Hotels keep asking our dealers for a robot that takes room service, towels and parcels to the guest's room by itself. I want one with two separately locked compartments, so it serves two rooms per trip. We'd sell about 1,500 a year from the catalogue. Buyers have no technicians, so anything that wears must come off with ordinary tools. It's a middle-priced product. We're a sheet metal and machining shop that assembles service machines. Mouldings are bought in, 550 mm across at most, and two people build each robot with hand tools.

Each compartment takes 15 kg and a box of 270 x 320 x 200 mm, and a spilt drink must stay inside. Only the right guest may open one. Whatever opens must be gentle on fingers, come no more than 200 mm ahead of the body and survive someone leaning on it with 50 N. If the power fails, staff must still get the goods out and push the robot away.

It drives at 1.2 m/s for 8 hours, on 1 in 12 ramps and over 6 mm sills, fully loaded. It has to notice people on every side, and stop within a metre on the level when someone hits the stop button. Keep it within 550 mm wide, 570 mm long and 1.15 m tall so it can share a lift and turn in it, and under 70 kg so two people can lift it. People will step on whatever sticks out at the bottom, so allow 700 N there. It must use our existing dock: two sprung pads at 104 and 137 mm above the floor, 30 mm proud of the dock, with an infrared beacon midway. The dock gives 6 A, and I want a full charge within six hours.

## Design

## What the trip asks of the machine

I plan for 55 kg empty, so 85 kg laden, or 834 N.

- **Ramp:** 1 in 12 takes 834 x 0.083 = 69 N, plus about 17 N of rolling drag.
- **Stop:** from 1.2 m/s within a metre, at any load.
- **Abuse:** 700 N on the bumper, 50 N on an open door.
- **Energy:** 75 W for 8 hours is 600 Wh.

## Two boxes, one narrow body

| Choice | Alternative | Why it loses |
|---|---|---|
| Bays stacked | Side by side | Two 270 mm boxes leave 10 mm of the 550 for all walls |
| Two leaves per bay | One leaf | Hinged at the same place, it swings about 350 mm ahead of the body; half a leaf, with its lip, swings 150 |
| Drive wheels at mid-length | Drive wheels 160 mm further back | The robot then sweeps a circle of about 890 mm when it turns on the spot, not 623 |
| Sprung rockers | Wheels fixed among the castors | A small dip can leave a tyre hanging |
| Sprung rockers | Plain sprung wheels | Their load on the floor stays the same when 30 kg goes in, so the grip for each kilo falls by about a third |
| Lidar in a slot under the body | Lidar in the front | The chassis hides everything behind |

Both tiers use the same main parts, 326 mm apart. The lidar looks out between four posts of 50 x 30, each hiding about 15 degrees. Eight ultrasonic pairs cover what its single plane misses, and a depth camera looks ahead for stairs.

## Keeping the tyres on the floor

On each side a rocker links the drive wheel, 78 mm ahead of its pivot, with the rear corner castor, 82 mm behind it. Payload therefore adds to the tyre's load. A spring over the axle adds a floor to that load: 3.11 N/mm x (137 - 108) = 90 N with the rocker level, and about 55 N at full droop. The rocker turns 8 degrees each way between rubber buffers, which gives the wheel about 11 mm up or down.

The front corner castors are fixed to the pan. The two middle castors just touch a level floor and give 10 mm. The rear one starts at 200 N, to keep the body level over a dip and against rearing.

The rocker's 16 mm pin is the highly loaded piece. Half the laden weight, doubled for a sill, is 834 N at 66 mm from the post: 834 x 66 / 402 = 137 MPa. C45, ground for the plain bushes, yields at over 300 MPa, but the pin steps sharply from 18 to 16 mm just inside the post. That notch needs a radius, and its fatigue must be worked out.

## Drive and brakes

Bought hub motors with 165 mm tyres give 5 N m rated and 12 N m peak.

- Ramp: 86 N x 0.0825 / 2 = 3.5 N m each.
- Speed: 139 rpm gives 1.2 m/s.
- Each motor has a 6 N m brake, applied by springs. Two give 145 N, so 1.7 m/s² laden and a stop in 0.42 m, plus reaction time.

One contact of the stop button cuts the drive supply and the other drops the brakes. A release button lifts them while it is held, so that staff can push the robot. A low-charge switch keeps about 1 Ah for this.

## Doors that are strong when shut and weak when moving

A worm gear motor turns a 19 mm crank, and a bowed link swings a 21 mm lever on the hinge shaft. The leaf opens 100 degrees for 122 degrees of crank, in 2 s at 10 rpm.

With 1 N m at the crank, the leaf gets 1 x 11.9 / 4.8 = 2.5 N m when shut and about 1.1 N m at the weakest point. A leaf of half a kilo on the ramp needs under 0.1 N m. A friction clutch slips at about 1.4 N m, which limits the seam edge to about 8 N in mid-swing and under 20 N near shut.

The worm holds the leaf, but a solenoid bolt locks it, one per leaf, thrown by a spring. Without power, a hooked key draws the bolt through a slit behind the trim, and a pull slips the clutch. A steel tail on the shaft stops the open leaf, so a lean that pushes it further open doesn't reach the linkage. One that pushes it shut slips the clutch.

## A bumper that people stand on

The bumper is two rubber halves on steel carriers, each sliding 5 mm on two sprung screws to trip microswitches. A carrier's leg is 20 x 6 mm. A foot on its end would give 700 x 138 / 120 = 805 MPa, which bends any ordinary steel. A steel angle therefore lies 1 mm beneath the legs on each side and takes the foot.

## Pieces and how they are made

| Pieces | Material | Process, and what it asks |
|---|---|---|
| Pan, decks, bumper rests | S235, 2 and 3 mm | Laser, bends where needed, powder coat |
| Bumper carriers | S355, 6 mm | Laser, two arms bent in one stroke |
| Lidar deck | Aluminium 6061, 4 mm | Laser, tapped |
| Wheel carriers | Aluminium 6061 | Sawn, milled in one set-up with a fourth axis |
| Body posts, uprights, rails | Aluminium 6063 | Extrusion, sawn, ends tapped |
| Chassis covers, liners, leaves, trims, head band, cap | ABS | Moulded: 3 mm walls, draft, thin ribs |
| Waist diffuser; head light guide | PC; acrylic | Moulded |
| Skins | ABS sheet | Cut out flat, two hot bends; no mould |
| Hinge arms, levers, links, cranks | S235, 3 and 4 mm | Laser, one bend in the arms, zinc; the same pieces serve left and right |
| Bumpers; buffers | EPDM; natural rubber | Pressed and cured |

At 1,500 robots a year, moulds pay for the liners and leaves, 3,000 of each a year. A skin is straight in height, so bending does the same job. The largest moulding, the chassis shell, is 464 x 484 mm.

## Power and leads

The pack is 25.6 V x 25 Ah = 640 Wh and sits low in the middle. Driver, computers, sensors, castors, motors and locks are bought. Two brass bars face the dock's pads, flush with the shell and 19 mm behind the bumper's nose, so the pads have 11 mm to spare. Diodes keep the bars dead off the dock.

Leads rise inside the hollow rear posts and behind the liners, with plugs in each tier. Motor and brake leads hang in loops so that the rockers can swing.

## Building it and getting back in

The base comes first: pan, drives, bumpers, boards, castors. The lidar deck is then clamped down against the wheel springs and screwed on. The chassis cover drops over it, then come the lower tier, the upper tier and the head. The battery goes in last, from below.

For service, the battery comes out through its hatch and a wheel after two screws, though the wheel's leads can be unplugged only once the body and the chassis cover are off. A liner slides out after two screws and bares lock and hinges. A tier lifts off after eight screws and its plugs.

## Check against the brief

| Target | Verdict |
|---|---|
| 550 x 570 x 1,150 mm | Met: 486 x 510 x 1,010 |
| Under 70 kg | Met on the planned 55 kg; weigh the first one |
| Box 270 x 320 x 200 | Met: flat tray floor 301 x 341, 228 high at the back, and 203 over the tray's rim |
| 15 kg per bay | To be tested |
| Spilt drink | Met for up to 0.26 litre spilt into the tray, whose rim is 25 mm deep inside; missed for more, such as a full can of 0.33 litre, which needs a rim 28 mm deep and so a taller bay, as the box would be left barely 200 mm. Braking down the ramp, it holds 301 x 25² / 2 / (1/12 + 1.2/9.81) = 0.46 litre, where a rim of 9.7 mm would hold 0.07; when the stop button halts a nearly empty robot and it nods by 5 degrees, 301 x 25² / 2 / (145 / 55 / 9.81 + 0.087) = 0.26 litre. The tray's front stands 35 mm behind the bay's mouth to clear the hinge arms; the nod, slosh, and a drink that falls forward across the rim, to be tested |
| Only the right guest | Each bay has its own locks; prying, and the software that checks the guest's code, to be tested |
| Under 200 mm ahead | Met: 150 |
| Gentle on fingers | Forces at the seam as above, but up to 1.4 x 2.5 / 0.05 = 70 N on a finger 50 mm from the hinge, so a blocked door must reverse, which is still to be programmed and tested; hinge gap, about 1.4 to 4.5 mm, to be gauged |
| 50 N on an open door | Stop tail met, about 60 MPa where S235 yields at 235; leaf round its screws, and the stop screw in its deck, to be tested |
| Power failure | Goods missed: the key frees the bolts, but a shut leaf has no handle for the pull of about 18 N, so it needs a hold for the key's hook; pushing missed with a flat pack: it needs the reserve, so the pack must first go on the lead charger; the brakes need a hand release that works without current, from outside the covers and only while it is held, which narrows the choice of hub motor |
| 1.2 m/s | Power met: 139 rpm at 3.5 N m takes 51 W of each motor's 150; speed with a low pack to be tested |
| 8 hours | To be tested, and missed once the pack ages: a 75 W average takes 600 of about 614 Wh usable, which an aged pack won't give. With the reserve, one worn to 80% must start at 626 / 0.8 / 25.6 = 31 Ah, or more if the 75 W proves low, so that must be measured first; it also needs more room |
| Ramp | Torque met; grip at the ramp's foot to be tested |
| 6 mm sills | To be tested, taken rolling at 0.3 m/s; the buyer must be asked whether that will do |
| People on every side | To be tested, with the posts' blind angles |
| Stop within a metre | 0.42 m plus reaction time; to be tested |
| 700 N underfoot | Missed on the nose, and on the tail after backing, where a foot tips the empty robot; to be tested: the rests' overhanging ends, their rear wings beside the windows, and the bumper's front corners |
| Dock heights | Met unladen: bars 6 mm high at 104 and 137 mm, receiver at 121; how far the laden robot sinks is to be measured |
| Six-hour charge | 25 / 6 = 4.2 h, or 31 / 6 = 5.2 h with the larger pack, plus the final taper, and longer with the computers running, so they must then sleep on the dock; to be tested |
| Moulding size | Met: 486 mm at most, across the bumper |
| Hand tools, two people | Met once nuts, standoffs, rocker bushes and pins are pressed in and the hinges are welded; the lidar deck needs two clamps |
| Wearing parts off with ordinary tools | Met for battery, castors and drive wheels, but to unplug a wheel's leads, the body and the chassis cover must come off, so each lead needs a plug within reach from below |
| Middle price | Not costed |

The narrow, tall body has a price. I expect a push of about 50 N at the screen to lift the front castors, and an emergency stop to make the robot nod by several degrees. Ordinary braking therefore stays at 1.2 m/s², and the motors don't add to the brakes.

That doesn't keep it from falling over backward when someone leans on the screen, or onto someone who steps on the nose: about the trailing front castors, a foot's 700 x 0.120 = 84 N m meets only 540 x 0.135 = 73 N m from the empty robot, and the tail is no better once the robot has backed. The castors at both ends must stand further out, with ballast low down if needed, within 570 mm and 70 kg; how far has to be worked out and tested, and it costs turning room and running time.

Open points, none of them in the model that follows yet:

- Its release waits for the castors, the hand release, the leaves' hold for the key, the rocker pin's radius, the pack and the tray.
- The wheels' plugs must come with the harness, also before release.

design.py (build123d, millimetres) builds the pieces and their assembly, and ends with product, the parts list, where each made piece names the folder of its shop programs. Part 1 of 5:

FILE: design.py
"""Two-compartment hotel delivery robot. +y is forward, where the doors are; +x is its right side.

Shells and covers stand about the robot's upright axis at their true heights, those of a tier as in the lower tier.
"""

import math
from functools import cache

from build123d import *


# ---- Outside. An outline is (width, length, corner radius); a row is (inset from the outline, height).
WALL = 3
CORNER_R, RIB_ROOT_R = WALL / 2, WALL / 4  # inside corners of the mouldings: between walls, and at the roots of ribs
SIDES = (1, -1)
CHASSIS = (450, 470, 80)
FOOT_Z, FLARE_Z, BELT_Z, SEAM_Z, SHOULDER_Z = 48, 73, 78, 188, 226
FOOT_OUT, BELT_OUT, SHELL_FLANGE, LEDGE = 7, 2, 14, 2.5
SLOPE_FROM, SLOPE_TO, SHOULDER_RIM, SHOULDER_FLANGE = (3, 196), (28, SHOULDER_Z), 36, 48
SONAR_D, SONAR_PITCH, SONAR_Z, SIDE_SONAR_Z = 14, 26, 175, 208
PORT_Z, CAMERA_PORT_D, DOCK_PORT_D = 121, 28, 13
CONTACT, CONTACT_SLOT, CONTACT_ZS, CONTACT_SCREW_X, CONTACT_THREAD = (64, 8, 6), (70, 8), (104, 137), 27, (4.5, 6)
BUMPER, BUMPER_Z, BUMPER_TOP, BUMPER_WIDTH, BUMPER_FROM_Y = (486, 510, 98), 30, 46, 18, 7  # two halves that meet beside the drive wheels, with room for both to give way
BODY = (420, 440, 70)
SKIN_Z, SKIN_TOP, TIER_PITCH, SEAM_Y, DOOR_GAP = 268, 554, 326, 150, 3
TIERS = (0, TIER_PITCH)
TRIM_Z, TRIM_KNEE, TRIM_TOP, GROOVE, TRIM_FLANGE = 253, 262, 267, 15, 24
DIFFUSER_Z, DIFFUSER_KNEE = 554.5, 569
HEAD = (442, 464, 80)
BAND_Z, BAND_KNEE, BAND_FLARE, GUIDE_T, GUIDE_WIDTH, BOND = 880.5, 895, 13, 5, 8, 0.1
SPEAKER_SLOT, MIC_PORTS, MIC_Z, EYE_D, EYE_Z = (160, 890), ((0, 6), (11, 4)), 932, 7, 901
BAND_RECESS, BAND_RECESS_AT = (21, 16, 0.8), (146, 907)
CROWN_STEP_X, CROWN_STEP_Y = 45, 40
CROWN = [  # heights of the cap from the middle outward, a row for each step from the rear to the front
    (954, 954, 953, 951, 943, 927), (959, 959, 958, 955, 943, 918), (957, 957, 956, 952, 937, 911),
    (948, 948, 948, 945, 932, 908), (940, 940, 940, 939, 930, 907), (936, 936, 936, 936, 929, 907),
    (934, 934, 934, 934, 929, 907), (934, 934, 934, 934, 929, 907), (934, 934, 934, 934, 929, 907),
    (934, 934, 934, 934, 929, 907), (934, 934, 934, 934, 927, 907), (932, 932, 931, 929, 921, 906),
    (921, 921, 920, 918, 913, 903)]
POD = [(905, 186, -222, 62), (1025, 118, -138, 30)]  # height, half width, rear face, corner radius
POD_EDGE, POD_BLEND, CONSOLE_Z, CREASE_Y, SCREEN_TILT = 11, 12, 934, 10, 27
CONSOLE_DECK, CONSOLE_FACE = (158, 22, 160, 45), (134, 114, 164, 22)  # half width, from y, to y, radius; half widths, length, radius
SCREEN, SCREEN_ALONG, READER_WINDOW, READER_Y = (199, 115), 85, (62, 50), 82

# ---- Base frame and running gear
PAN_T, PAN_Z, SHELF_Z, PAN_WALL_Y, PAN_HALF, SHELF_HALF, SHELF_Y = 3, 30, 100, 90, 139, 178, 211
PAN_WAIST_Y, PAN_REAR_HALF, REAR_WALL_HALF, REAR_SHELF_HALF = 34, 107, 85, 100  # the pan narrows to let the rockers swing, and again between their posts
FLOOR_TOP, SHELF_TOP = PAN_Z + PAN_T, SHELF_Z + PAN_T
LIDAR_DECK, LIDAR_DECK_Z, LIDAR_DECK_T = (390, 410, 50), 214, 4
LIDAR_DECK_TOP = LIDAR_DECK_Z + LIDAR_DECK_T
WHEEL_D, WHEEL_W, TRACK, AXLE_D, AXLE_FLATS, AXLE_OUT, BRAKE_D = 165, 46, 350, 16, 14, 65, 80
AXLE_Z = WHEEL_D / 2
CASTOR_D, CASTOR_W, CASTOR_TRAIL, CASTOR_X, CASTOR_Y = 75, 25, 25, 137, 160
CASTOR_PLATE, CASTOR_HOLES = (77, 67, 2.5), (61.5, 51.5)
CASTOR_SPRING = dict(wire=2, outer=15, active_coils=5.5, free_length=33.5, fitted_length=25.5)  # the middle castors just touch a level floor; the front one gives 10, from 70 N up to 130 N
TAIL_CASTOR_SPRING = dict(wire=3, outer=22, active_coils=4.5, free_length=40.5, fitted_length=29)  # the rear one keeps the body level over a dip and against rearing; it gives 10, from 200 N up to 340 N
ROCKER_Y, ROCKER_Z, ROCK = -78, 50, 8  # a sprung rocker on each side shares its load between drive wheel and rear castor, so that the tyres' grip grows with the payload
ROCKER_POST, ROCKER_POST_AT, ROCKER_PORTS, ROCKER_SEAT_D, ROCKER_HEAD = (20, 50, LIDAR_DECK_Z - FLOOR_TOP), (99, -67), [(0, 18), (0, 5)], 18, (22, 3)
GUIDE_X, GUIDE_Y, GUIDE_D, GUIDE_TOP_D, GUIDE_SLOT = 125, 50, 12, 20, (14, 44)
CARRIER_W, CARRIER_YS, CARRIER_Z, CARRIER_TOP, SADDLE_Y, CLAMP_T, CLAMP_SCREW_Y = 30, (ROCKER_Y - 15, 59), 35, SHELF_Z, 29, 6, 17
CASTOR_ARM_T, CASTOR_ARM_SCREW_YS = 8, (-44, -64, -84)
ROCKER_BUSH, HINGE_BUSH = (16, 18, 12, 24), (8, 10, 5.5, 15)  # bore once pressed in, seat, length, flange
BUSH_FLANGE, BUSH_PRESS, BUFFER_D, BUFFER_H = 1, 0.08, 24, 8
NOSE_RISE = (CARRIER_YS[1] - ROCKER_Y) * math.sin(math.radians(ROCK))  # the carrier's nose swings between two buffers
NOSE_Z, GUIDE_STEP_Z = round(FLOOR_TOP + BUFFER_H + NOSE_RISE), round(CARRIER_TOP + NOSE_RISE + BUFFER_H) - 0.5
SEAT_T, SEAT_SPIGOT, SEAT_STEM, SEAT_BORE, SEAT_HOLE_DEPTH = 3, (24, 19, 7), (6, LIDAR_DECK_T), 2.5, 5  # a spring's seat; spigot: outside, inside, high; stem: across, long
WHEEL_SPRING_Z = CARRIER_TOP + SEAT_T
WHEEL_SPRING = dict(wire=2.8, outer=30, active_coils=10, free_length=137, fitted_length=LIDAR_DECK_Z - SEAT_T - WHEEL_SPRING_Z)  # over each axle, it presses the drive wheel down with 90 N
BATTERY, STRAP_W, STRAP_TAB, STRAP_SCREW, BATTERY_PAD, PAD_X, PAD_T = (160, 146, 160), 62, (30, 30), (97, 8), (56, 40, 3), 50, 3
STRAP_Z = PAN_Z + BATTERY[2] + PAD_T - 1  # its underside; the pads are squeezed by 1
BATTERY_PLUG, BATTERY_SOCKET, BATTERY_SOCKET_Y, BATTERY_SOCKET_TAPS = (26, 8, 12), (52, 20, 12), -18, [(21, 0), (-21, 0)]
BATTERY_PLAY, BATTERY_GRIP = 1, (110, 60, 22)
HATCH, HATCH_SCREW, EARTH_AT = (172, 156, 8), (STRAP_SCREW[0], 23), (-88, -128)
PILLAR_D, PILLAR_H, PILLARS = 16, LIDAR_DECK_Z - SHELF_TOP, [(s * x, y) for x, y in ((160, 110), (87, -106)) for s in SIDES]
POST, POST_PORT, POST_AT = (50, 30, 48), 18, (140, 157)
POST_PORTS = [(s * POST_PORT, 0) for s in SIDES]
BUMPER_TRAVEL, BUMPER_PIN_X, BUMPER_PIN_Z, BUMPER_ARM_Y, BUMPER_ARM_W, BUMPER_ARM_TOP = 5, 68, 78, 217, 40, 111
CARRIER_OUTSIDE, CARRIER_INSIDE, CARRIER_T, BUMPER_PIN_HOLE = (480, 504, 95), (440, 468, 78), 6, 8.1
REST_T, REST_X, REST_TOE_X, REST_LENGTH, REST_GAP, REST_RAIL_TOP = 3, 207, 234, 360, 1, 52  # an angle on each side, just under the bumpers' legs, bears a foot's 700 N
REST_WING_Z, REST_WALL_XS, REST_WALL_Z, REST_POST_ZS, REST_WINDOW = 58, (62, 126), 76, (125, 202), ((127, 164), (31, 74, 6))  # the window: its middle (x, z), and its outline
SLIDE_BLOCK, SLIDE_SLOT, SLIDE_POCKET, SLIDE_SPRING_Z, SLIDE_SCREW, SLIDE_RELIEF, SLIDE_BEVEL = (40, 35, 30), (12, 10.3), (9.5, 18), 91, (15, 203), 2, (10, 13)
BUMPER_SPRING = dict(wire=0.7, outer=8.5, active_coils=12, free_length=38, fitted_length=SLIDE_POCKET[1] + BUMPER_TRAVEL)
SWITCH_Y, SWITCH_HOLES, SWITCH_T, SETTER_X, SETTER_PROUD, DROP_SENSOR_AT = 202, 9.5, 6.4, 5.5, 1.5, (99, 220)  # the beams pass outside the castors' sweep
SHEET_T, BRACKET_Y, BRACKET_W, BRACKET_FOOT, SENSOR_SCREW_X, INSULATOR_T = 2, 223, 42, (11, 202), 14, 5
BOARD_T, SHELF_BOARD, SHELF_BOARD_Y, DOOR_BOARD, DOOR_BOARD_Y, BOARD_HOLE_IN = 1.6, (150, 72), 142, (110, 70), -25, 5
SHELF_STANDOFF_H, DOOR_STANDOFF_H, BOARD_HOLE_D, BOARD_R = 14, 12, 3.2, 3
SOCKETS = {  # on each board, from its middle
    "Power board": {"battery": (-55, 22), "drive": (40, 12), "link": (67, 0), "charge": (-56, -28), "stop": (-43, -28), "power": (-31, -28), "release": (-20, -28),
                    "left bumper": (-9, -28), "dock": (3, -28), "right bumper": (14, -28), "head": (25, -28), "navigation": (36, -28), "doors": (53, -28), "frame": (-68, 14),
                    "lead": (-56.5, 13), "gauge": (-67, -3), "left brake": (-68, 6), "right brake": (54, 29)},
    "Base board": {"link": (67, 0), "navigation": (20, -28), "driver": (-20, -28), "sonar": (0, 28), "left bumper": (-36, 28), "right bumper": (36, 28),
                   "left drop": (-52, 28), "right drop": (52, 28), "rear left drop": (-52, -28), "rear right drop": (-36, -28)},
    "Door board": {"right motor": (35, 28), "right shut": (19, 28), "right open": (7, 28), "left motor": (-35, 28), "left shut": (-19, 28), "left open": (-7, 28),
                   "trunk in": (33, -27), "trunk out": (9, -27), "light": (-38, -28), "left lock": (-26.5, -28), "right lock": (-12.5, -28)},
}
HUNG_UNIT_Y, HUNG_UNIT_HOLES, LIDAR_HOLES = 141, (130, 66), 40
SONAR_SOCKET_AT, SONAR_LEAD_Y, PANEL_HOLE = (-92, 162), 183, 8.2

# ---- A tier
DECK = (410, 430, 65)
FLOOR_DECK_Z, DRIVE_DECK_Z = LIDAR_DECK_TOP + POST[2], 542
FLOOR_DECK_TOP, DRIVE_DECK_TOP = FLOOR_DECK_Z + SHEET_T, DRIVE_DECK_Z + SHEET_T
PROFILE, UPRIGHT_X, UPRIGHT_YS, RAIL_X, RAIL_LENGTH, RAIL_SCREW_Y = 20, 192, (95, -118), 80, 400, 130
UPRIGHT_H = DRIVE_DECK_Z - FLOOR_DECK_TOP
WAIST_POST_X, WAIST_POST_YS = 168, (42, -100)
CLEAT, CLEAT_HOLE_IN, CLEAT_SIDE_Y, CLEAT_REAR_X = (16, 24, 14), 9, 119, 100
LINER_HALF, LINER_TOP, LINER_BACK, LINER_MOUTH, LINER_DRAFT, LINER_CUT = 175, 533, -197, 213, 0.6, ((146, 213), (176, 176))
LINER_Z, SILL_Y, SILL_BOSS = FLOOR_DECK_TOP + PROFILE, LINER_MOUTH - WALL, (13, 1.8)  # a boss round each screw keeps the rail's end out of the sill's round corner
RAIL_Y, RAIL_Z = SILL_Y - SILL_BOSS[1], FLOOR_DECK_TOP + PROFILE / 2
FOAM, FOAM_T, FOAM_ZS = (36, 7, 1), 4.5, (287.5, 535.5)  # the shut leaves squeeze it by 0.5, with less than their drives push
TRAY, TRAY_H, TRAY_RUN, TRAY_T, TRAY_Y = (328, 368, 30), 27.3, 12, 2.3, -6  # its front stands back to clear the hinge arms; its sides lean out by the run
TRUNK_AT, GROMMET_HOLE, PLUGS, PLUGS_AT, SERVICE_WINDOW = (179, -145), 20, (22, 24, 50), (185, -140, 380), (124, 90, 8)
PIVOT, DOOR_SWING, LEAF_BEVEL = (196, 163), 100, (2, 3)  # the gap to the skin stays between 1.4 and 4.5, too narrow for a finger
SHAFT_D, JOURNAL_D, SHAFT_SQUARE, LINKAGE_T, LEVER_T = 12, 8, 6, 3, 4
ARM_Y, ARM_HOLE_XS, ARM_HOLE_Z, DOOR_BOSS_ZS = 204, (125, 157), 15, (326, 495)
TAIL, TAIL_SHUT, TAIL_Z, DOOR_STOP_D = (9, 5, 26), 255, FLOOR_DECK_TOP + 2, 8.5
LOCK_CASE, LOCK_AT, LOCK_Z, LOCK_BOLT_D, LOCK_STROKE, LOCK_SCREW_Y = (29, 24, 16), (15.5, 188), FLOOR_DECK_TOP + 8, 6, 8, 16  # a lock for each leaf, back to back
RELEASE_PIN, RELEASE_PIN_X = (3, 6), 6  # across, and below the lock's foot
HOOD, HOOD_WALL, HOOD_TOP, KEY_SLIT = (58, 14, 4), 2, FLOOR_DECK_Z - 0.3, (14, 2.2)  # it shuts the release pins in; the slits in its back pass only the service key's hook
KEEPER_X, KEEPER_H, KEEPER_SLOT, KEEPER_SCREWS, SILL_CUT = 33, 13, 1, [(47, LOCK_Z), (59, LOCK_Z)], (30, 71)
LEVER, LEVER_SHUT, CRANK, LINK, LINK_BOW, LINK_W = 21, 215, 19, 70, 27.5, 12
CHORD_WAY = LEVER_SHUT - DOOR_SWING / 2 - 90  # the crank's axis lies on the chord that the lever's pin travels
CRANK_SHORT = 20
LINK_LEAN = math.degrees(math.asin(CRANK * math.sin(math.radians(CRANK_SHORT)) / LINK))
SHUT_REACH = LINK * math.cos(math.radians(LINK_LEAN)) - CRANK * math.cos(math.radians(CRANK_SHORT))
OPEN_REACH = SHUT_REACH + 2 * LEVER * math.sin(math.radians(DOOR_SWING / 2))
CRANK_SHUT, LINK_WAY = CHORD_WAY + 180 - CRANK_SHORT, CHORD_WAY - LINK_LEAN
CRANK_SWING = round(180 - CRANK_SHORT - math.degrees(math.acos((CRANK ** 2 + OPEN_REACH ** 2 - LINK ** 2) / (2 * CRANK * OPEN_REACH))), 1)
LEVER_Z, PIN_SHOULDER, MOTOR_Z = DRIVE_DECK_TOP + 1.5, 4, 565
CRANK_Z = LEVER_Z + LEVER_T + PIN_SHOULDER
HUB_D, HUB_H, HUB_THREAD, HUB_SPIGOT, HUB_BORE, HUB_RELIEF = 18, 6, 10, 10.5, 6.02, (8.6, 1.5)
CRANK_BORE, DISC, DISC_H, CLUTCH_NUT_H = 11, (22.5, 11.2, 0.6), 0.8, 5  # the disc spring's height is as pressed
CLUTCH_WASHER = (17, CRANK_BORE, 1)
HUB_JOURNAL = (CRANK_BORE - 0.06, LINKAGE_T + DISC_H + CLUTCH_WASHER[2])  # it centres the disc spring and its washer before the nut presses them
MOTOR_HOLES = [(x, y) for x in (8, -25) for y in (9, -9)]
MOTOR_RISER_X, MOTOR_FOOT, MOTOR_BRACKET_HALF, END_SENSOR_R, END_SENSOR_WAY = -48, (-61, 21), 30, 24, 120

# ---- Inside the head
TOP_DECK = DRIVE_DECK_TOP + TIER_PITCH
TOWER_FOOT, HEAD_STANDOFF, HEAD_SCREWS = 22, 55, [(s * 85, y) for s in SIDES for y in (142, 38)]
TOWERS = [(s * x, y, z) for s in SIDES for x, y, z in ((98, -203, 940), (193, -30, 905), (80, 200, 913))]
STOP_WELL, STOP_WELL_D, BUTTON_WELL, BUTTON_WELL_W, BUTTON_PITCH = (-168, -80, 917), 76, (-30, -205, 951), 22, 28
CONSOLE_GAP, GUTTER, SCREW_WELL_D = 0.5, (3, 0.5), 12.5  # the gutter round the console's seat: width, depth
STRIP_T, HEAD_RIB, WAIST_RIB, WAIST_RIB_Z = 1.5, (12, 14, 8), (23, 25), 562  # the light strips are stuck on ribs and shine outward: insets, depth
HEAD_UNITS = {"computer": ((0, -122), (100, 50)), "modem": ((118, -50), (36, 56)), "speaker": ((0, -192), (130, 0))}  # place, holes

CLEAR = {2: 2.4, 3: 3.4, 4: 4.5, 5: 5.5, 6: 6.6, 8: 9}  # clearance holes for metric screws
CLINCH = {3: 4.2, 4: 5.4, 5: 6.4, 8: 10.5}  # holes for self-clinching nuts and standoffs
PILOT, TAPPING_CLEAR, M6_DEPTH = 2.8, 4, 16
WAVE_WASHER_T, SLEEVE_D, SLEEVE_H, GATE_LUG, RING_GATE_Y = 0.5, 8, 5, 12, 135
EDGE_BREAK = 0.3  # on the cut edges that a hand meets under the robot: pan, bumper carriers and rests; not drawn
RIB_LEAN = math.tan(math.radians(0.55))
LOW = (Align.CENTER, Align.CENTER, Align.MIN)
HIGH = (Align.CENTER, Align.CENTER, Align.MAX)


def four(x, y, about=(0, 0)):
    return [(about[0] + a * x, about[1] + b * y) for b in SIDES for a in SIDES]


def polar(r, degrees, about=(0, 0)):
    return about[0] + r * math.cos(math.radians(degrees)), about[1] + r * math.sin(math.radians(degrees))


def board_holes(size, y=0):
    return four(size[0] / 2 - BOARD_HOLE_IN, size[1] / 2 - BOARD_HOLE_IN, (0, y))


def unit_holes(name, placed=True):
    place, (a, b) = HEAD_UNITS[name]
    return sorted(set(four(a / 2, b / 2, place if placed else (0, 0))))


LEVER_PIN = polar(LEVER, LEVER_SHUT, PIVOT)
CRANK_AT = polar(-SHUT_REACH, CHORD_WAY, LEVER_PIN)
CRANK_PIN = polar(CRANK, CRANK_SHUT, CRANK_AT)
CASTORS = [(x, e * CASTOR_Y) for x in (CASTOR_X, -CASTOR_X, 0) for e in SIDES]  # front and rear: right, left, middle
CASTOR_SCREWS = [four(*[h / 2 for h in (CASTOR_HOLES[::-1] if c[0] else CASTOR_HOLES)], c) for c in CASTORS]
PAN_CASTOR_SCREWS = [p for (x, y), screws in zip(CASTORS, CASTOR_SCREWS) if y > 0 or not x for p in screws]  # the rear corner castors ride on the rockers
CARRIERS, GUIDES, ROCKER_POSTS = ([(s * x, y) for s in SIDES] for x, y in ((GUIDE_X, 0), (GUIDE_X, GUIDE_Y), ROCKER_POST_AT))
ROCKER_POST_SCREWS = [(x, y + b) for x, y in ROCKER_POSTS for _, b in ROCKER_PORTS]
REST_REAR_Y, REST_WALL_SCREWS = ROCKER_POST_AT[1] - ROCKER_POST[1] / 2, [(s * x, REST_WALL_Z) for s in SIDES for x in REST_WALL_XS]
SLIDE_SCREWS = [(x + s * SLIDE_SCREW[0], y) for x, y in four(BUMPER_PIN_X, SLIDE_SCREW[1]) for s in SIDES]
SWITCH_SCREWS = [(x + s * SWITCH_HOLES / 2, y) for x, y in four(BUMPER_PIN_X, SWITCH_Y) for s in SIDES]
SHELF_STANDOFFS = [p for e in SIDES for p in board_holes(SHELF_BOARD, e * SHELF_BOARD_Y)]
HUNG_UNIT_SCREWS = [p for e in SIDES for p in four(HUNG_UNIT_HOLES[0] / 2, HUNG_UNIT_HOLES[1] / 2, (0, e * HUNG_UNIT_Y))]
POST_SCREWS = [(x + s * POST_PORT, y) for x, y in four(*POST_AT) for s in SIDES]
WAIST_POSTS = [(s * WAIST_POST_X, y) for y in WAIST_POST_YS for s in SIDES]
WAIST_SCREWS = [(x, y + s * POST_PORT) for x, y in WAIST_POSTS for s in SIDES]
SHELL_SCREWS = four(80, CHASSIS[1] / 2 - 10.5) + four(CHASSIS[0] / 2 - 10.5, 90)
SHOULDER_SCREWS = four(CHASSIS[0] / 2 - 42, 60) + four(50, CHASSIS[1] / 2 - 42)
TRIM_SCREWS = four(50, BODY[1] / 2 - 31) + [(s * (BODY[0] / 2 - 31), -25) for s in SIDES]
TRIM_GATES, DIFFUSER_GATES = (four(x, BODY[1] / 2 - TRIM_FLANGE - 3) for x in (120, 95))
UPRIGHTS = [(s * UPRIGHT_X, y) for y in UPRIGHT_YS for s in SIDES]
CLEATS = [(s * (BODY[0] / 2 - WALL - CLEAT_HOLE_IN), CLEAT_SIDE_Y, 90 - 90 * s) for s in SIDES] + [(s * CLEAT_REAR_X, WALL + CLEAT_HOLE_IN - BODY[1] / 2, -90) for s in SIDES]
PIVOTS = [(s * PIVOT[0], PIVOT[1]) for s in SIDES]
DOOR_STOP = polar(TAIL[1] + DOOR_STOP_D / 2 + 0.02, TAIL_SHUT - DOOR_SWING - 80, polar(TAIL[2], TAIL_SHUT - DOOR_SWING, PIVOT))
DOOR_STOPS = [(s * DOOR_STOP[0], DOOR_STOP[1]) for s in SIDES]
LOCK_SCREWS = four(LOCK_AT[0], LOCK_SCREW_Y, (0, LOCK_AT[1]))
RELEASE_SLOTS = [(s * (LOCK_AT[0] + RELEASE_PIN_X - LOCK_STROKE / 2), LOCK_AT[1]) for s in SIDES]
END_SENSORS = [polar(END_SENSOR_R, s * END_SENSOR_WAY) for s in (-1, 1)]  # shut and open, from the right crank's axis; the encoder counts on from them
TRUNKS = [(s * TRUNK_AT[0], TRUNK_AT[1]) for s in SIDES]
MOTOR_FEET = [(s * (CRANK_AT[0] + MOTOR_FOOT[0]), CRANK_AT[1] + e * MOTOR_FOOT[1]) for s in SIDES for e in SIDES]
SCREEN_PLANE = Plane((0, CREASE_Y, CONSOLE_Z), (1, 0, 0), (0, math.sin(math.radians(SCREEN_TILT)), math.cos(math.radians(SCREEN_TILT))))


def belt_plane(way, z):
    """Tangent to the chassis shell at height z, facing `way` degrees: the middle of an end or of a corner."""
    w, l, r = CHASSIS
    lean = BELT_OUT / (SEAM_Z - BELT_Z)
    c, s = polar(1, way)
    centre = (round(c) * (w / 2 - r), round(s) * (l / 2 - r))
    return Plane((*polar(r + lean * (SEAM_Z - z), way, centre), z), (-s, c, 0), (c, s, lean))


def slope_plane(side):
    """On the shoulder's slope, in the middle of a side."""
    run, rise = SLOPE_TO[0] - SLOPE_FROM[0], SLOPE_TO[1] - SLOPE_FROM[1]
    x = CHASSIS[0] / 2 - SLOPE_FROM[0] - run * (SIDE_SONAR_Z - SLOPE_FROM[1]) / rise
    return Plane((side * x, 0, SIDE_SONAR_Z), (0, side, 0), (side * rise, 0, run))


BELT_SONARS = [belt_plane(way, SONAR_Z) for way in (45, 90, 135, 225, 270, 315)]
SIDE_SONARS = [slope_plane(s) for s in SIDES]


# ---------------------------------------------------------------- shapes that several pieces share

def rounded(outline, inset=0):
    with BuildSketch() as sketch:
        RectangleRounded(outline[0] - 2 * inset, outline[1] - 2 * inset, outline[2] - inset)
    return sketch.sketch


def level(edges, z):
    """Those of the edges that lie level at height z."""
    return edges.filter_by(lambda edge: all(abs((edge @ t).Z - z) < 0.01 for t in (0, 0.5, 1)))


def bend_radii(wall):
    """Of a moulding's ridges and of its valleys, `wall` under its outer face: the wall keeps its thickness round a corner."""
    return CORNER_R + WALL - wall, CORNER_R + wall


def stack(outline, rows):
    """A solid through rounded rectangles, one for each row; a third size in a row rounds its edge."""
    with BuildPart() as solid:
        for inset, z, *_ in rows:
            with BuildSketch(Plane.XY.offset(z)):
                add(rounded(outline, inset))
        loft(ruled=True)
        for _, z, *radius in rows:
            if any(radius):
                fillet(level(solid.edges(), z), *radius)
    return solid.part


def hoop(outline, outer, inner, z0, z1, outer_lean, inner_lean):
    """A ring between two insets at its top, z1; downward each inset grows by its lean."""
    with BuildPart() as solid:
        add(stack(outline, [(outer + outer_lean * (z1 - z0), z0), (outer, z1)]))
        add(stack(outline, [(inner + inner_lean * (z1 - z0), z0), (inner, z1)]), mode=Mode.SUBTRACT)
    return solid.part


def folded(plane, corners, t, width, radius=None):
    """A bent strip: corners are those of its middle line in the plane."""
    with BuildPart() as strip:
        with BuildSketch(plane):
            with BuildLine():
                FilletPolyline(*corners, radius=(radius or t) + t / 2)
            trace(line_width=t)
        extrude(amount=width / 2, both=True)
    return strip.part


def holes(*patterns):
    """Round holes as a sketch; each pattern is (diameter, places)."""
    with BuildSketch() as sketch:
        for d, places in patterns:
            with Locations(*[p[:2] for p in places]):
                Circle(d / 2)
    return sketch.sketch


def pegs(places, d, z0, z1, draft=1.0):
    """Drafted pegs that are d across at z0 and grow toward z1: bosses, and the pins that core them."""
    grown = d + 2 * abs(z1 - z0) * math.tan(math.radians(draft))
    with BuildPart() as solid:
        with Locations(*[(p[0], p[1], min(z0, z1)) for p in places]):
            Cone(*((d / 2, grown / 2) if z1 > z0 else (grown / 2, d / 2)), abs(z1 - z0), align=LOW)
    return solid.part


def turned(profile, axis=Axis.Z):
    """A solid of revolution; the profile's points are (radius, z), or (x, z) about the x axis."""
    with BuildPart() as solid:
        with BuildSketch(Plane.XZ):
            Polygon(*profile, align=None)
        revolve(axis=axis)
    return solid.part


def ring(outer, inner, height):
    with BuildPart() as solid:
        Cylinder(outer / 2, height, align=LOW)
        Hole(inner / 2)
    return solid.part


def end_holes(length, places=((0, 0),), both=True):
    """M6 threads in the ends of a bar that stands on z = 0, with their tap drill's run-on and point."""
    hole = turned([(0, 0), (3, 0), (3, M6_DEPTH), (2.5, M6_DEPTH), (2.5, M6_DEPTH + 3), (0, M6_DEPTH + 4.5)])
    with BuildPart() as solid:
        with Locations(*places):
            add(hole)
        if both:
            with Locations(*[Location((x, y, length), (180, 0, 0)) for x, y in places]):
                add(hole)
    return solid.part


# ---------------------------------------------------------------- chassis covers

def shell_body(wall=0.0):
    """The chassis shell's outer body, or what lies `wall` inside it."""
    ridge, valley = bend_radii(wall)
    top = [(wall, SEAM_Z - wall, ridge)] if wall else [(0, SEAM_Z - LEDGE), (LEDGE, SEAM_Z)]  # bevelled outside, round inside
    return stack(CHASSIS, [(wall - FOOT_OUT, FOOT_Z - wall), (wall - FOOT_OUT + 1, FLARE_Z - wall / 2, ridge), (wall - BELT_OUT, BELT_Z - wall / 2, valley), *top])


def shell_ports(end):
    """The camera port (end 1) or the contact slots and docking port (end -1), as the pins that form them."""
    with BuildPart() as pins:
        with BuildSketch(Plane.XZ.offset(-end * (CHASSIS[1] / 2 - 10))):
            with Locations((0, PORT_Z)):
                Circle((CAMERA_PORT_D if end > 0 else DOCK_PORT_D) / 2)
            if end < 0:
                with Locations(*[(0, z) for z in CONTACT_ZS]):
                    SlotOverall(*CONTACT_SLOT)
        extrude(amount=-end * 40)
    return pins.part


def sonar_holes(planes):
    with BuildPart() as pins:
        with Locations(*planes):
            with GridLocations(SONAR_PITCH, 0, 2, 1):
                Cylinder(SONAR_D / 2, 14)
    return pins.part


def make_chassis_shell(drilled=True):
    with BuildPart() as shell:
        add(shell_body())
        add(shell_body(WALL), mode=Mode.SUBTRACT)
        with BuildSketch(Plane.XY.offset(SEAM_Z)):  # the flange that the shoulder is screwed to
            add(rounded(CHASSIS, SHELL_FLANGE + 1))
            add(holes((TAPPING_CLEAR, SHELL_SCREWS)))
        extrude(amount=-WALL, mode=Mode.SUBTRACT)
        with BuildSketch(Plane.XY.offset(SEAM_Z)):  # room for the marks of the shoulder's gates
            with Locations(*four(CHASSIS[0] / 2 - LEDGE, RING_GATE_Y)):
                RectangleRounded(9, 12, 2)
        extrude(amount=-0.6, taper=10, mode=Mode.SUBTRACT)
        add([shell_ports(end) for end in SIDES], mode=Mode.SUBTRACT)
        if drilled:
            add(sonar_holes(BELT_SONARS), mode=Mode.SUBTRACT)
    return shell.part


def shoulder_body(wall=0.0):
    """The shoulder's outer body with the sunk seat of the lidar deck, or what lies `wall` inside it."""
    seat, (ridge, valley) = LIDAR_DECK_TOP + WALL - wall, bend_radii(wall)
    with BuildPart() as solid:
        add(stack(CHASSIS, [(LEDGE + 0.1 + wall, SEAM_Z - wall), (SLOPE_FROM[0] + wall, SLOPE_FROM[1] - 0.4 * wall, ridge), (SLOPE_TO[0] + 0.45 * wall, SHOULDER_Z - wall, ridge)]))
        add(stack(CHASSIS, [(SHOULDER_RIM + 1 - wall, seat, valley), (SHOULDER_RIM - 1 - wall, seat + 10)]), mode=Mode.SUBTRACT)
        fillet(solid.faces().sort_by(Axis.Z)[-1].inner_wires()[0].edges(), ridge)
    return solid.part


def make_shoulder(drilled=True):
    with BuildPart() as bosses:
        add(pegs(SHELL_SCREWS, 7, SEAM_Z, SHOULDER_Z, 0.6))
        add(shoulder_body(WALL / 2), mode=Mode.INTERSECT)
    with BuildPart() as pilots:
        add(pegs(SHELL_SCREWS, PILOT - 0.2, SEAM_Z + 17, SEAM_Z, 0.5))
        add(shoulder_body(WALL - 0.3), mode=Mode.INTERSECT)
    with BuildPart() as shoulder:
        add(shoulder_body())
        add(shoulder_body(WALL), mode=Mode.SUBTRACT)
        add(bosses.part)
        add(pilots.part, mode=Mode.SUBTRACT)
        with BuildSketch(Plane.XY.offset(LIDAR_DECK_TOP)):
            add(rounded(CHASSIS, SHOULDER_FLANGE))
            add(holes((CLEAR[5], SHOULDER_SCREWS)))  # wide, as the moulding shrinks
        extrude(amount=WALL, mode=Mode.SUBTRACT)
        if drilled:
            add(sonar_holes(SIDE_SONARS), mode=Mode.SUBTRACT)
    return shoulder.part


def make_bumper():
    with BuildPart() as bumper:
        with BuildSketch(Plane.XY.offset(BUMPER_Z)):
            add(rounded(BUMPER))
        extrude(amount=BUMPER_TOP - BUMPER_Z)
        fillet(bumper.faces().sort_by(Axis.Z)[-1].edges(), 8)
        fillet(bumper.faces().sort_by(Axis.Z)[0].edges(), 2)
        with BuildSketch(Plane.XY.offset(BUMPER_Z)):
            add(rounded(BUMPER, BUMPER_WIDTH))
        extrude(amount=BUMPER_TOP, mode=Mode.SUBTRACT)
        with BuildSketch(Plane.XY.offset(BUMPER_Z)):  # rebate for the carrier
            add(rounded(CARRIER_OUTSIDE, -BOND))
        extrude(amount=CARRIER_T, mode=Mode.SUBTRACT)
        split(bisect_by=Plane((0, BUMPER_FROM_Y, 0), z_dir=(0, 1, 0)))
    return bumper.part


BEZEL = dict(outer=32, proud=2, spigot=CAMERA_PORT_D - 0.2, deep=4, mouth=26, bore=17, seat=20.2, glass=1.5)


def make_camera_bezel():
    b = BEZEL
    seat = b["glass"] - b["deep"]
    with BuildPart() as bezel:
        add(turned([(b["mouth"] / 2, b["proud"]), (b["outer"] / 2 - 1, b["proud"]), (b["outer"] / 2, b["proud"] - 1), (b["outer"] / 2, 0), (b["spigot"] / 2, 0),
                    (b["spigot"] / 2, -b["deep"]), (b["seat"] / 2, -b["deep"]), (b["seat"] / 2, seat), (b["bore"] / 2, seat), (b["bore"] / 2, seat + 1)]))
    return bezel.part


def make_contact():
    """Its face looks to -y; the origin is the middle of its back."""
    tapped, drilled = CONTACT_THREAD
    with BuildPart() as contact:
        Box(*CONTACT, align=(Align.CENTER, Align.MAX, Align.CENTER))
        with Locations(*[Location((s * CONTACT_SCREW_X, 0, 0), (90, 0, 0)) for s in SIDES]):
            add(turned([(0, 0), (1.5, 0), (1.5, tapped), (1.25, tapped), (1.25, drilled), (0, drilled + 0.75)]), mode=Mode.SUBTRACT)
    return contact.part


# ---------------------------------------------------------------- base frame

def make_pan():
    t, wall_y, low, high = PAN_T, PAN_WALL_Y - PAN_T / 2, PAN_Z + PAN_T / 2, SHELF_Z + PAN_T / 2
    shelf_from, floor_to, ear = PAN_WALL_Y + 3 * t, PAN_WALL_Y - 3 * t, 17
    side = [(SHELF_HALF, SHELF_Y), (SHELF_HALF, shelf_from), (PAN_HALF, shelf_from), (PAN_HALF, PAN_WAIST_Y), (PAN_REAR_HALF, PAN_WAIST_Y),
            (PAN_REAR_HALF, -floor_to), (REAR_WALL_HALF, -floor_to), (REAR_WALL_HALF, -shelf_from), (REAR_SHELF_HALF, -shelf_from), (REAR_SHELF_HALF, -SHELF_Y)]
    end = DROP_SENSOR_AT[1] + ear
    with BuildPart() as pan:
        add(folded(Plane.YZ, [(-end, high), (-wall_y, high), (-wall_y, low), (wall_y, low), (wall_y, high), (end, high)], t, 2 * SHELF_HALF))
        with BuildSketch() as plan:
            Polygon(*side[::-1], *[(-x, y) for x, y in side], align=None)
            fillet(plan.vertices().filter_by_position(Axis.Y, 1 - SHELF_Y, SHELF_Y - 1), 3)
            fillet(plan.vertices().group_by(Axis.Y)[-1], 25)
            with Locations(*four(DROP_SENSOR_AT[0], (DROP_SENSOR_AT[1] + SHELF_Y) / 2)):  # ears for the drop sensors
                SlotCenterToCenter(DROP_SENSOR_AT[1] - SHELF_Y, ear, rotation=90)
            RectangleRounded(BATTERY[0] + 2 * BATTERY_PLAY, BATTERY[1] + 2 * BATTERY_PLAY, 4, mode=Mode.SUBTRACT)
            add(holes((CLINCH[8], PAN_CASTOR_SCREWS), (CLEAR[6], GUIDES + ROCKER_POST_SCREWS + PILLARS), (TAPPING_CLEAR - 0.1, SLIDE_SCREWS), (CLINCH[3], SHELF_STANDOFFS),
                      (CLEAR[4], four(*STRAP_SCREW) + four(*HATCH_SCREW)), (CLINCH[4], four(*BRACKET_FOOT)), (4, [EARTH_AT]), (2, SWITCH_SCREWS), (PANEL_HOLE, four(*DROP_SENSOR_AT))), mode=Mode.SUBTRACT)
        extrude(plan.sketch, amount=2 * SHELF_Z, mode=Mode.INTERSECT)
        with BuildSketch(Plane.XZ.offset(-PAN_WALL_Y)):
            add(holes((CLINCH[8], REST_WALL_SCREWS)))
        extrude(amount=t, mode=Mode.SUBTRACT)
    return pan.part


def make_hatch():
    """The battery stands on it, and comes out downward."""
    with BuildPart() as hatch:
        with BuildSketch():
            RectangleRounded(*HATCH)
            RectangleRounded(2 * HATCH_SCREW[0] + 20, STRAP_W, 5)
            add(holes((CLEAR[4], four(*HATCH_SCREW)), (10, four(*STRAP_SCREW))), mode=Mode.SUBTRACT)
        extrude(amount=SHEET_T)
    return hatch.part


def make_lidar_deck():
    with BuildPart() as deck:
        with BuildSketch():
            add(rounded(LIDAR_DECK))
            add(holes((CLEAR[6], GUIDES + ROCKER_POST_SCREWS + PILLARS + POST_SCREWS), (CLEAR[4], HUNG_UNIT_SCREWS), (4, SHOULDER_SCREWS),
                      (CLEAR[3], four(LIDAR_HOLES / 2, LIDAR_HOLES / 2)), (18, [(0, 0)]), (PANEL_HOLE, [SONAR_SOCKET_AT]), (SEAT_STEM[0], CARRIERS)), mode=Mode.SUBTRACT)
            with Locations(*four(*POST_AT)[2:]):  # the harness rises inside the rear posts
                RectangleRounded(22, 22, 5, mode=Mode.SUBTRACT)
            with Locations(*[(s * LIDAR_DECK[0] / 2, 0) for s in SIDES]):  # the side sonars pass here
                RectangleRounded(14, 70, 5, mode=Mode.SUBTRACT)
            with Locations((SONAR_SOCKET_AT[0], SONAR_LEAD_Y + 20)):  # the cover's lead comes up here, to be plugged in from above
                SlotCenterToCenter(40, 12, rotation=90, mode=Mode.SUBTRACT)
        extrude(amount=LIDAR_DECK_T)
    return deck.part


def make_pillar():
    with BuildPart() as pillar:
        Cylinder(PILLAR_D / 2, PILLAR_H, align=LOW)
        add(end_holes(PILLAR_H), mode=Mode.SUBTRACT)
    return pillar.part


def post_section():
    w, d, _ = POST
    with BuildSketch() as duct:
        RectangleRounded(w - 2 * WALL, d - 2 * WALL, 2)
        with Locations(*[(s * w / 2, 0) for s in SIDES]):
            SlotOverall(2 * (w / 2 - POST_PORT + 6), 12, mode=Mode.SUBTRACT)
    with BuildSketch() as section:
        RectangleRounded(w, d, 4)
        add(duct.sketch, mode=Mode.SUBTRACT)
        add(holes((5, POST_PORTS)), mode=Mode.SUBTRACT)
    return section.sketch


def make_post():
    with BuildPart() as post:
        extrude(post_section(), amount=POST[2])
        add(end_holes(POST[2], POST_PORTS), mode=Mode.SUBTRACT)
    return post.part


GUIDE_LENGTH, GUIDE_STEP, CENTRE_D = LIDAR_DECK_Z - FLOOR_TOP, GUIDE_STEP_Z - FLOOR_TOP, 6.6


def make_guide_post():
    length, step, r, top = GUIDE_LENGTH, GUIDE_STEP, GUIDE_D / 2, GUIDE_TOP_D / 2
    with BuildPart() as post:
        add(turned([(0, 0), (r - 0.5, 0), (r, 0.5), (r, step), (top, step), (top, length - 0.5), (top - 0.5, length), (0, length)]))
        add(end_holes(length), mode=Mode.SUBTRACT)
        with Locations(Location((0, 0, 0)), Location((0, 0, length), (180, 0, 0))):
            Cone(CENTRE_D / 2, 0, CENTRE_D / 2 / math.tan(math.radians(30)), align=LOW, mode=Mode.SUBTRACT)
    return post.part


SLOT_ROOF = AXLE_Z + AXLE_FLATS / 2
SADDLE_Z = SLOT_ROOF - AXLE_FLATS + 0.5  # the clamp bears on the axle's flat, not on the carrier
AXLE_SLOT, LEAD_IN = AXLE_D + 0.1, 0.8


def make_wheel_carrier():
    """The rocker's body, for either side. The axle's slot opens downward, so that a wheel is changed from below."""
    (rear, front), stem = CARRIER_YS, SEAT_STEM[0] / 2
    under = [(rear, CARRIER_Z), (-SADDLE_Y, CARRIER_Z), (-SADDLE_Y, SADDLE_Z), (-AXLE_SLOT / 2, SADDLE_Z), (-AXLE_SLOT / 2, SLOT_ROOF),
             (AXLE_SLOT / 2, SLOT_ROOF), (AXLE_SLOT / 2, SADDLE_Z), (SADDLE_Y, SADDLE_Z), (SADDLE_Y, NOSE_Z), (front, NOSE_Z)]
    with BuildPart() as carrier:
        with BuildSketch(Plane.YZ):
            Polygon(*under, (front, CARRIER_TOP), (rear, CARRIER_TOP), align=None)
        extrude(amount=CARRIER_W / 2, both=True)
        with BuildSketch(Plane.XY.offset(NOSE_Z)):  # the nose forks round the guide post
            with Locations((0, front)):
                SlotCenterToCenter(2 * (front - GUIDE_SLOT[1]), GUIDE_SLOT[0], rotation=90)
        extrude(amount=CARRIER_TOP, mode=Mode.SUBTRACT)
        with Locations(*[Location((s * CARRIER_W / 2, ROCKER_Y, ROCKER_Z), (0, 90 * s, 0)) for s in SIDES]):
            CounterSinkHole(ROCKER_BUSH[1] / 2, ROCKER_BUSH[1] / 2 + LEAD_IN, CARRIER_W, counter_sink_angle=90)
        with Locations((0, 0, SADDLE_Z)):
            add(end_holes(0, [(0, s * CLAMP_SCREW_Y) for s in SIDES], both=False), mode=Mode.SUBTRACT)
        with Locations(Location((0, 0, CARRIER_TOP), (0, 180, 0))):
            add(end_holes(0, [(0, y) for y in CASTOR_ARM_SCREW_YS], both=False), mode=Mode.SUBTRACT)
            add(turned([(0, 0), (stem, 0), (stem, SEAT_HOLE_DEPTH), (0, SEAT_HOLE_DEPTH + 0.6 * stem)]), mode=Mode.SUBTRACT)  # for the spring's seat
    return carrier.part


def make_castor_arm():
    """The right one, in its place; the left one lies upside down."""
    inner, outer, w, l = GUIDE_X - CARRIER_W / 2, GUIDE_X + CARRIER_W / 2, CASTOR_PLATE[1] / 2 - 0.5, CASTOR_PLATE[0] / 2 - 0.5
    front = CASTOR_ARM_SCREW_YS[0] + 9
    with BuildPart() as arm:
        with BuildSketch() as plan:
            Polygon((inner, front), (inner, -108), (CASTOR_X - w, l - CASTOR_Y), (CASTOR_X - w, -l - CASTOR_Y), (CASTOR_X + w, -l - CASTOR_Y), (CASTOR_X + w, l - CASTOR_Y),
                    (outer + 9, -85), (outer, -55), (outer, front), align=None)
            fillet(plan.vertices(), 6)
            add(holes((8, CASTOR_SCREWS[1]), (CLEAR[6], [(GUIDE_X, y) for y in CASTOR_ARM_SCREW_YS])), mode=Mode.SUBTRACT)
        extrude(amount=CASTOR_ARM_T)
    return arm.part


ROCKER_SEAT = (ROCKER_Y - ROCKER_POST_AT[1], ROCKER_Z - FLOOR_TOP)  # (y, z) in the post

def make_rocker_post():
    """It stands between pan and lidar deck on either side, and holds the rocker's pin and, on its rear face, a bumper rest."""
    w, l, h = ROCKER_POST
    with BuildPart() as post:
        Box(*ROCKER_POST, align=LOW)
        add(end_holes(h, ROCKER_PORTS), mode=Mode.SUBTRACT)
        with Locations(*[Location((s * w / 2, *ROCKER_SEAT), (0, 90 * s, 0)) for s in SIDES]):
            CounterSinkHole(ROCKER_SEAT_D / 2, ROCKER_SEAT_D / 2 + LEAD_IN, w, counter_sink_angle=90)
        with Locations(*[Location((0, -l / 2, z - FLOOR_TOP), (-90, 0, 0)) for z in REST_POST_ZS]):
            add(end_holes(0, both=False), mode=Mode.SUBTRACT)
    return post.part


ROCKER_PIN_SEAT, ROCKER_PIN_JOURNAL = (ROCKER_SEAT_D + 0.04, ROCKER_POST[0] - 0.5), (ROCKER_BUSH[0] - 0.03, ROCKER_POST[0] + CARRIER_W + 2 * BUSH_FLANGE + 0.3)  # across, and to where
ROCKER_WASHER = (25, 6.4, 1.5)


def make_rocker_pin():
    """Pressed through the post until its head seats on z = 0. The rocker has 0.3 of end play."""
    (head, high), (seat, step), (journal, end) = ROCKER_HEAD, ROCKER_PIN_SEAT, ROCKER_PIN_JOURNAL
    with BuildPart() as pin:
        add(turned([(0, -high), (head / 2, -high), (head / 2, 0), (seat / 2, 0), (seat / 2, step - 0.5), (seat / 2 - 0.5, step), (journal / 2, step), (journal / 2, end - 0.5), (journal / 2 - 0.5, end), (0, end)]))
        with Locations(Location((0, 0, end), (180, 0, 0))):
            add(end_holes(0, both=False), mode=Mode.SUBTRACT)
    return pin.part


def make_axle_clamp():
    with BuildPart() as clamp:
        with BuildSketch():
            RectangleRounded(CARRIER_W, 2 * SADDLE_Y - 3, 3)
            add(holes((CLEAR[6], [(0, s * CLAMP_SCREW_Y) for s in SIDES])), mode=Mode.SUBTRACT)
        extrude(amount=CLAMP_T)
    return clamp.part


def make_buffer():
    with BuildPart() as buffer:
        add(ring(BUFFER_D, GUIDE_D - 0.3, BUFFER_H))
    return buffer.part


def make_spring(sizes):
    return ring(sizes["outer"], sizes["outer"] - 2 * sizes["wire"], sizes["fitted_length"])


def make_bumper_spring():
    return make_spring(BUMPER_SPRING)


def make_wheel_spring():
    return make_spring(WHEEL_SPRING)


def make_spring_seat():
    """Its stem is pressed into carrier or lidar deck until the flange lies on z = 0. The spigot centres the spring's end."""
    (outside, inside, high), (stem, long), rim = SEAT_SPIGOT, SEAT_STEM, WHEEL_SPRING["outer"] / 2
    tight, top, draft = (stem + BUSH_PRESS) / 2, SEAT_T + high, high * math.tan(math.radians(2))
    with BuildPart() as seat:
        with BuildSketch(Plane.XZ) as section:
            Polygon((0, -long), (tight, -long), (tight, 0), (rim, 0), (rim, SEAT_T), (outside / 2, SEAT_T), (outside / 2 - draft, top),
                    (inside / 2 + draft, top), (inside / 2, SEAT_T), (0, SEAT_T), align=None)
            chamfer(section.vertices().group_by(Axis.Y)[0].sort_by(Axis.X)[-1], 0.5)
            chamfer(section.vertices().group_by(Axis.Y)[-1].sort_by(Axis.X)[-1], 1)
            fillet(section.vertices().sort_by_distance((inside / 2, SEAT_T))[0], CORNER_R)
        revolve(axis=Axis.Z)
        Hole(SEAT_BORE / 2)
    return seat.part


def make_strap():
    """Its sides and two tabs guide the battery's top before the plug meets the socket."""
    t = SHEET_T
    x, y = (size / 2 + BATTERY_PLAY + t / 2 for size in BATTERY[:2])
    top, toe = STRAP_Z - FLOOR_TOP + t / 2, STRAP_SCREW[0] + 9
    with BuildPart() as strap:
        add(folded(Plane.XZ, [(-toe, t / 2), (-x, t / 2), (-x, top), (x, top), (x, t / 2), (toe, t / 2)], t, STRAP_W))
        add(folded(Plane.YZ, [(-y, top - STRAP_TAB[1]), (-y, top), (y, top), (y, top - STRAP_TAB[1])], t, STRAP_TAB[0]))
        extrude(holes((CLINCH[4], four(*STRAP_SCREW) + four(*HATCH_SCREW))), amount=t, mode=Mode.SUBTRACT)
        with BuildSketch(Plane((0, BATTERY_SOCKET_Y, top))):
            RectangleRounded(BATTERY_PLUG[0] + 6, BATTERY_PLUG[1] + 6, 2)
            add(holes((CLEAR[3], BATTERY_SOCKET_TAPS)))
        extrude(amount=t, both=True, mode=Mode.SUBTRACT)
    return strap.part


def make_battery_pad():
    with BuildPart() as pad:
        with BuildSketch():
            RectangleRounded(*BATTERY_PAD)
        extrude(amount=PAD_T)
    return pad.part


SETTERS = [(s * BUMPER_PIN_X + SETTER_X, SHELF_TOP + SWITCH_T / 2) for s in SIDES]  # screws that set where the switches trip


def make_bumper_carrier():
    t, y, z = CARRIER_T, BUMPER_ARM_Y + CARRIER_T / 2, BUMPER_Z + CARRIER_T / 2
    arm = folded(Plane.YZ, [(CARRIER_INSIDE[1] / 2 + 1, z), (y, z), (y, BUMPER_ARM_TOP)], t, BUMPER_ARM_W, radius=10)
    with BuildPart() as carrier:
        with BuildSketch(Plane.XY.offset(BUMPER_Z)):
            add(rounded(CARRIER_OUTSIDE))
            add(rounded(CARRIER_INSIDE), mode=Mode.SUBTRACT)
            with Locations((0, BUMPER_FROM_Y + 12)):
                Rectangle(*BUMPER[:2], align=(Align.CENTER, Align.MIN), mode=Mode.INTERSECT)
        extrude(amount=t)
        with Locations(*[(s * BUMPER_PIN_X, 0) for s in SIDES]):
            add(arm)
        with BuildSketch(Plane.XZ.offset(-BUMPER_ARM_Y)):
            add(holes((BUMPER_PIN_HOLE, [(s * BUMPER_PIN_X, BUMPER_PIN_Z) for s in SIDES]), (3, SETTERS)))
        extrude(amount=-t, mode=Mode.SUBTRACT)
    return carrier.part


def make_right_rest():
    """The angle passes outside the drive wheel. Its front wing is screwed to the pan's wall; its rear wing arches over the rocker to the rocker's post."""
    t, web, toe_z, bend = REST_T, REST_X + REST_T / 2, BUMPER_Z - REST_GAP - REST_T / 2, REST_X - REST_T
    front, rear, front_top, arch_z, arch_x = PAN_WALL_Y - t, REST_REAR_Y + t, 2 * REST_WALL_Z - REST_WING_Z, REST_POST_ZS[0] - 9, 166
    tip, post_x, top = REST_WALL_XS[0] - 14, ROCKER_POST_AT[0] - ROCKER_POST[0] / 2, REST_POST_ZS[1] + 9
    with BuildPart() as rest:
        add(folded(Plane.XZ, [(REST_TOE_X, toe_z), (web, toe_z), (web, REST_RAIL_TOP)], t, REST_LENGTH))
        fillet(rest.edges().filter_by(Axis.Z).group_by(Axis.X)[-1] + rest.edges().filter_by(Axis.X).group_by(Axis.Z)[-1], 10)
        with BuildSketch(Plane.YZ.offset(REST_X)):
            Polygon((rear, REST_RAIL_TOP), (front, REST_RAIL_TOP), (front, front_top), (front - 12, front_top), (front - 40, REST_WING_Z),
                    (rear + 50, REST_WING_Z), (rear + 12, arch_z), (rear, arch_z), align=None)
        extrude(amount=t)
        for y, way, z in ((front, 1, front_top), (rear, -1, arch_z)):  # the bends of the wings
            middle = y + way * 1.5 * t
            add(folded(Plane.XY.offset((REST_WING_Z + z) / 2), [(web, y - way * t), (web, middle), (bend - t, middle)], t, z - REST_WING_Z))
        with BuildSketch(Plane.XZ.offset(-PAN_WALL_Y)) as wing:
            Polygon((tip, REST_WING_Z), (bend, REST_WING_Z), (bend, front_top), (tip, front_top), align=None)
            fillet(wing.vertices().group_by(Axis.X)[0], 8)
            add(holes((CLEAR[8], REST_WALL_SCREWS[:2])), mode=Mode.SUBTRACT)
        extrude(amount=-t)
        with BuildSketch(Plane.XZ.offset(-REST_REAR_Y)) as wing:
            Polygon((post_x, arch_z), (arch_x, arch_z), (bend - 12, REST_WING_Z), (bend, REST_WING_Z), (bend, arch_z), (bend - 9, arch_z), (arch_x - 14, top), (post_x, top), align=None)
            fillet(wing.vertices().filter_by_position(Axis.X, post_x, arch_x), 6)
            add(holes((CLEAR[6], [(ROCKER_POST_AT[0], z) for z in REST_POST_ZS])), mode=Mode.SUBTRACT)
            with Locations(REST_WINDOW[0]):  # the harness passes here
                RectangleRounded(*REST_WINDOW[1], mode=Mode.SUBTRACT)
        extrude(amount=t)
    return rest.part


def make_left_rest():
    with BuildPart() as rest:
        add(make_right_rest().mirror(Plane.YZ))
    return rest.part


SLIDE_NOSE_Y = BUMPER_ARM_Y - BUMPER_TRAVEL
SLIDE_HOLES = [(s * SLIDE_SCREW[0], SLIDE_SCREW[1] - SLIDE_NOSE_Y) for s in SIDES]
SLIDE_RELIEFS = [(s * SWITCH_HOLES / 2, SWITCH_Y - SLIDE_NOSE_Y) for s in SIDES]  # room for the tips of the switch's screws


def bumper_guide_section():
    """Its lower edges are bevelled to pass the castors' wheels as these rise."""
    w, h, (dx, dz) = SLIDE_BLOCK[0] / 2, SLIDE_BLOCK[2], SLIDE_BEVEL
    return [(w, 0), (-w, 0), (-w, dz - h), (dx - w, -h), (w - dx, -h), (w, dz - h)]


def make_bumper_guide():
    """The origin is the middle of its nose's top edge. The pin runs along y in a slot, so that a knock on one corner can skew the bumper."""
    with BuildPart() as guide:
        with BuildSketch(Plane.XZ):
            Polygon(*bumper_guide_section(), align=None)
            with Locations((0, BUMPER_PIN_Z - SHELF_Z)):
                SlotOverall(*SLIDE_SLOT, mode=Mode.SUBTRACT)
        extrude(amount=SLIDE_BLOCK[1])
        with BuildSketch(Plane.XZ):
            add(holes((SLIDE_POCKET[0], [(0, SLIDE_SPRING_Z - SHELF_Z)])))
        extrude(amount=SLIDE_POCKET[1], mode=Mode.SUBTRACT)
        with Locations(*SLIDE_HOLES):
            Hole(PILOT / 2)
        with Locations(*SLIDE_RELIEFS):
            add(turned([(0, 0), (PILOT / 2, 0), (PILOT / 2, -SLIDE_RELIEF), (0, -SLIDE_RELIEF - 0.8)]), mode=Mode.SUBTRACT)
    return guide.part


def make_sensor_bracket():
    t, y, z = SHEET_T, BRACKET_Y - SHEET_T / 2, SHELF_TOP + SHEET_T / 2
    with BuildPart() as bracket:
        add(folded(Plane.YZ, [(BRACKET_FOOT[1] - 7, z), (y, z), (y, PORT_Z + 11)], t, BRACKET_W))
        with BuildSketch(Plane.XY.offset(SHELF_TOP)):
            add(holes((CLEAR[4], four(*BRACKET_FOOT)[:2])))
        extrude(amount=t, mode=Mode.SUBTRACT)
        with BuildSketch(Plane.XZ.offset(-BRACKET_Y)):
            add(holes((DOCK_PORT_D, [(0, PORT_Z)]), (CLEAR[3], [(s * SENSOR_SCREW_X, PORT_Z) for s in SIDES])))
        extrude(amount=t, mode=Mode.SUBTRACT)
    return bracket.part


def make_contact_plate():
    """It lies flat, with the docking port at its origin."""
    contacts = [(s * CONTACT_SCREW_X, z - PORT_Z) for z in CONTACT_ZS for s in SIDES]
    with BuildPart() as plate:
        with BuildSketch():
            RectangleRounded(CONTACT[0] + 10, 50, 4)
            add(holes((DOCK_PORT_D, [(0, 0)]), (CLEAR[3], contacts + [(s * SENSOR_SCREW_X, 0) for s in SIDES])), mode=Mode.SUBTRACT)
        extrude(amount=INSULATOR_T)
    return plate.part


def bare_board(size):
    with BuildPart() as board:
        with BuildSketch():
            RectangleRounded(*size, BOARD_R)
            add(holes((BOARD_HOLE_D, board_holes(size))), mode=Mode.SUBTRACT)
        extrude(amount=BOARD_T)
    return board.part


def make_power_board():
    return bare_board(SHELF_BOARD)


def make_base_board():
    return bare_board(SHELF_BOARD)


def make_door_board():
    return bare_board(DOOR_BOARD)


# ---------------------------------------------------------------- a tier

def make_skin():
    w, l, _ = BODY
    with BuildPart() as skin:
        with BuildSketch(Plane.XY.offset(SKIN_Z)):
            add(rounded(BODY))
            add(rounded(BODY, WALL), mode=Mode.SUBTRACT)
            with Locations((0, SEAM_Y)):
                Rectangle(2 * w, l, align=(Align.CENTER, Align.MIN), mode=Mode.SUBTRACT)
        extrude(amount=SKIN_TOP - SKIN_Z)
    return skin.part


def make_cleat():
    """Cemented to the skin by its +x face"""
    with BuildPart() as cleat:
        with Locations((CLEAT_HOLE_IN, 0)):
            Box(*CLEAT, align=(Align.MAX, Align.CENTER, Align.MIN))
        Hole(PILOT / 2)
    return cleat.part


def trim_body(wall=0.0):
    return stack(BODY, [(GROOVE + 0.3 * wall, TRIM_Z + wall), (1.2 + wall, TRIM_KNEE + 0.5 * wall), (1 + wall, TRIM_TOP + wall)])


def flange_opening(gates):
    """What the flanges of trim and diffuser leave open, between their screw ears and gate lugs"""
    with BuildSketch() as opening:
        add(rounded(BODY, TRIM_FLANGE))
        add(holes((18, TRIM_SCREWS), (GATE_LUG, gates)), mode=Mode.SUBTRACT)
    return opening.sketch


def lock_hood():
    """A cup on the trim's flange, under the release pins of both locks"""
    with BuildPart() as hood:
        with BuildSketch(Plane((0, LOCK_AT[1] - HOOD[1] / 2 - 1, TRIM_Z))):
            RectangleRounded(HOOD[0] + 2, HOOD[1] + 8, HOOD[2] + 1, align=(Align.CENTER, Align.MIN))
        extrude(amount=WALL)
        with Locations((0, LOCK_AT[1])):
            add(hoop(HOOD, 0, HOOD_WALL, TRIM_Z + WALL, HOOD_TOP, -RIB_LEAN, RIB_LEAN))
        with BuildSketch(Plane.XZ.offset(-LOCK_AT[1])):
            with Locations(*[(x, HOOD_TOP) for x, _ in RELEASE_SLOTS]):
                Trapezoid(KEY_SLIT[0] + 1, KEY_SLIT[1], 80, rotation=180, align=(Align.CENTER, Align.MIN))
        extrude(amount=HOOD[1], mode=Mode.SUBTRACT)
    return hood.part
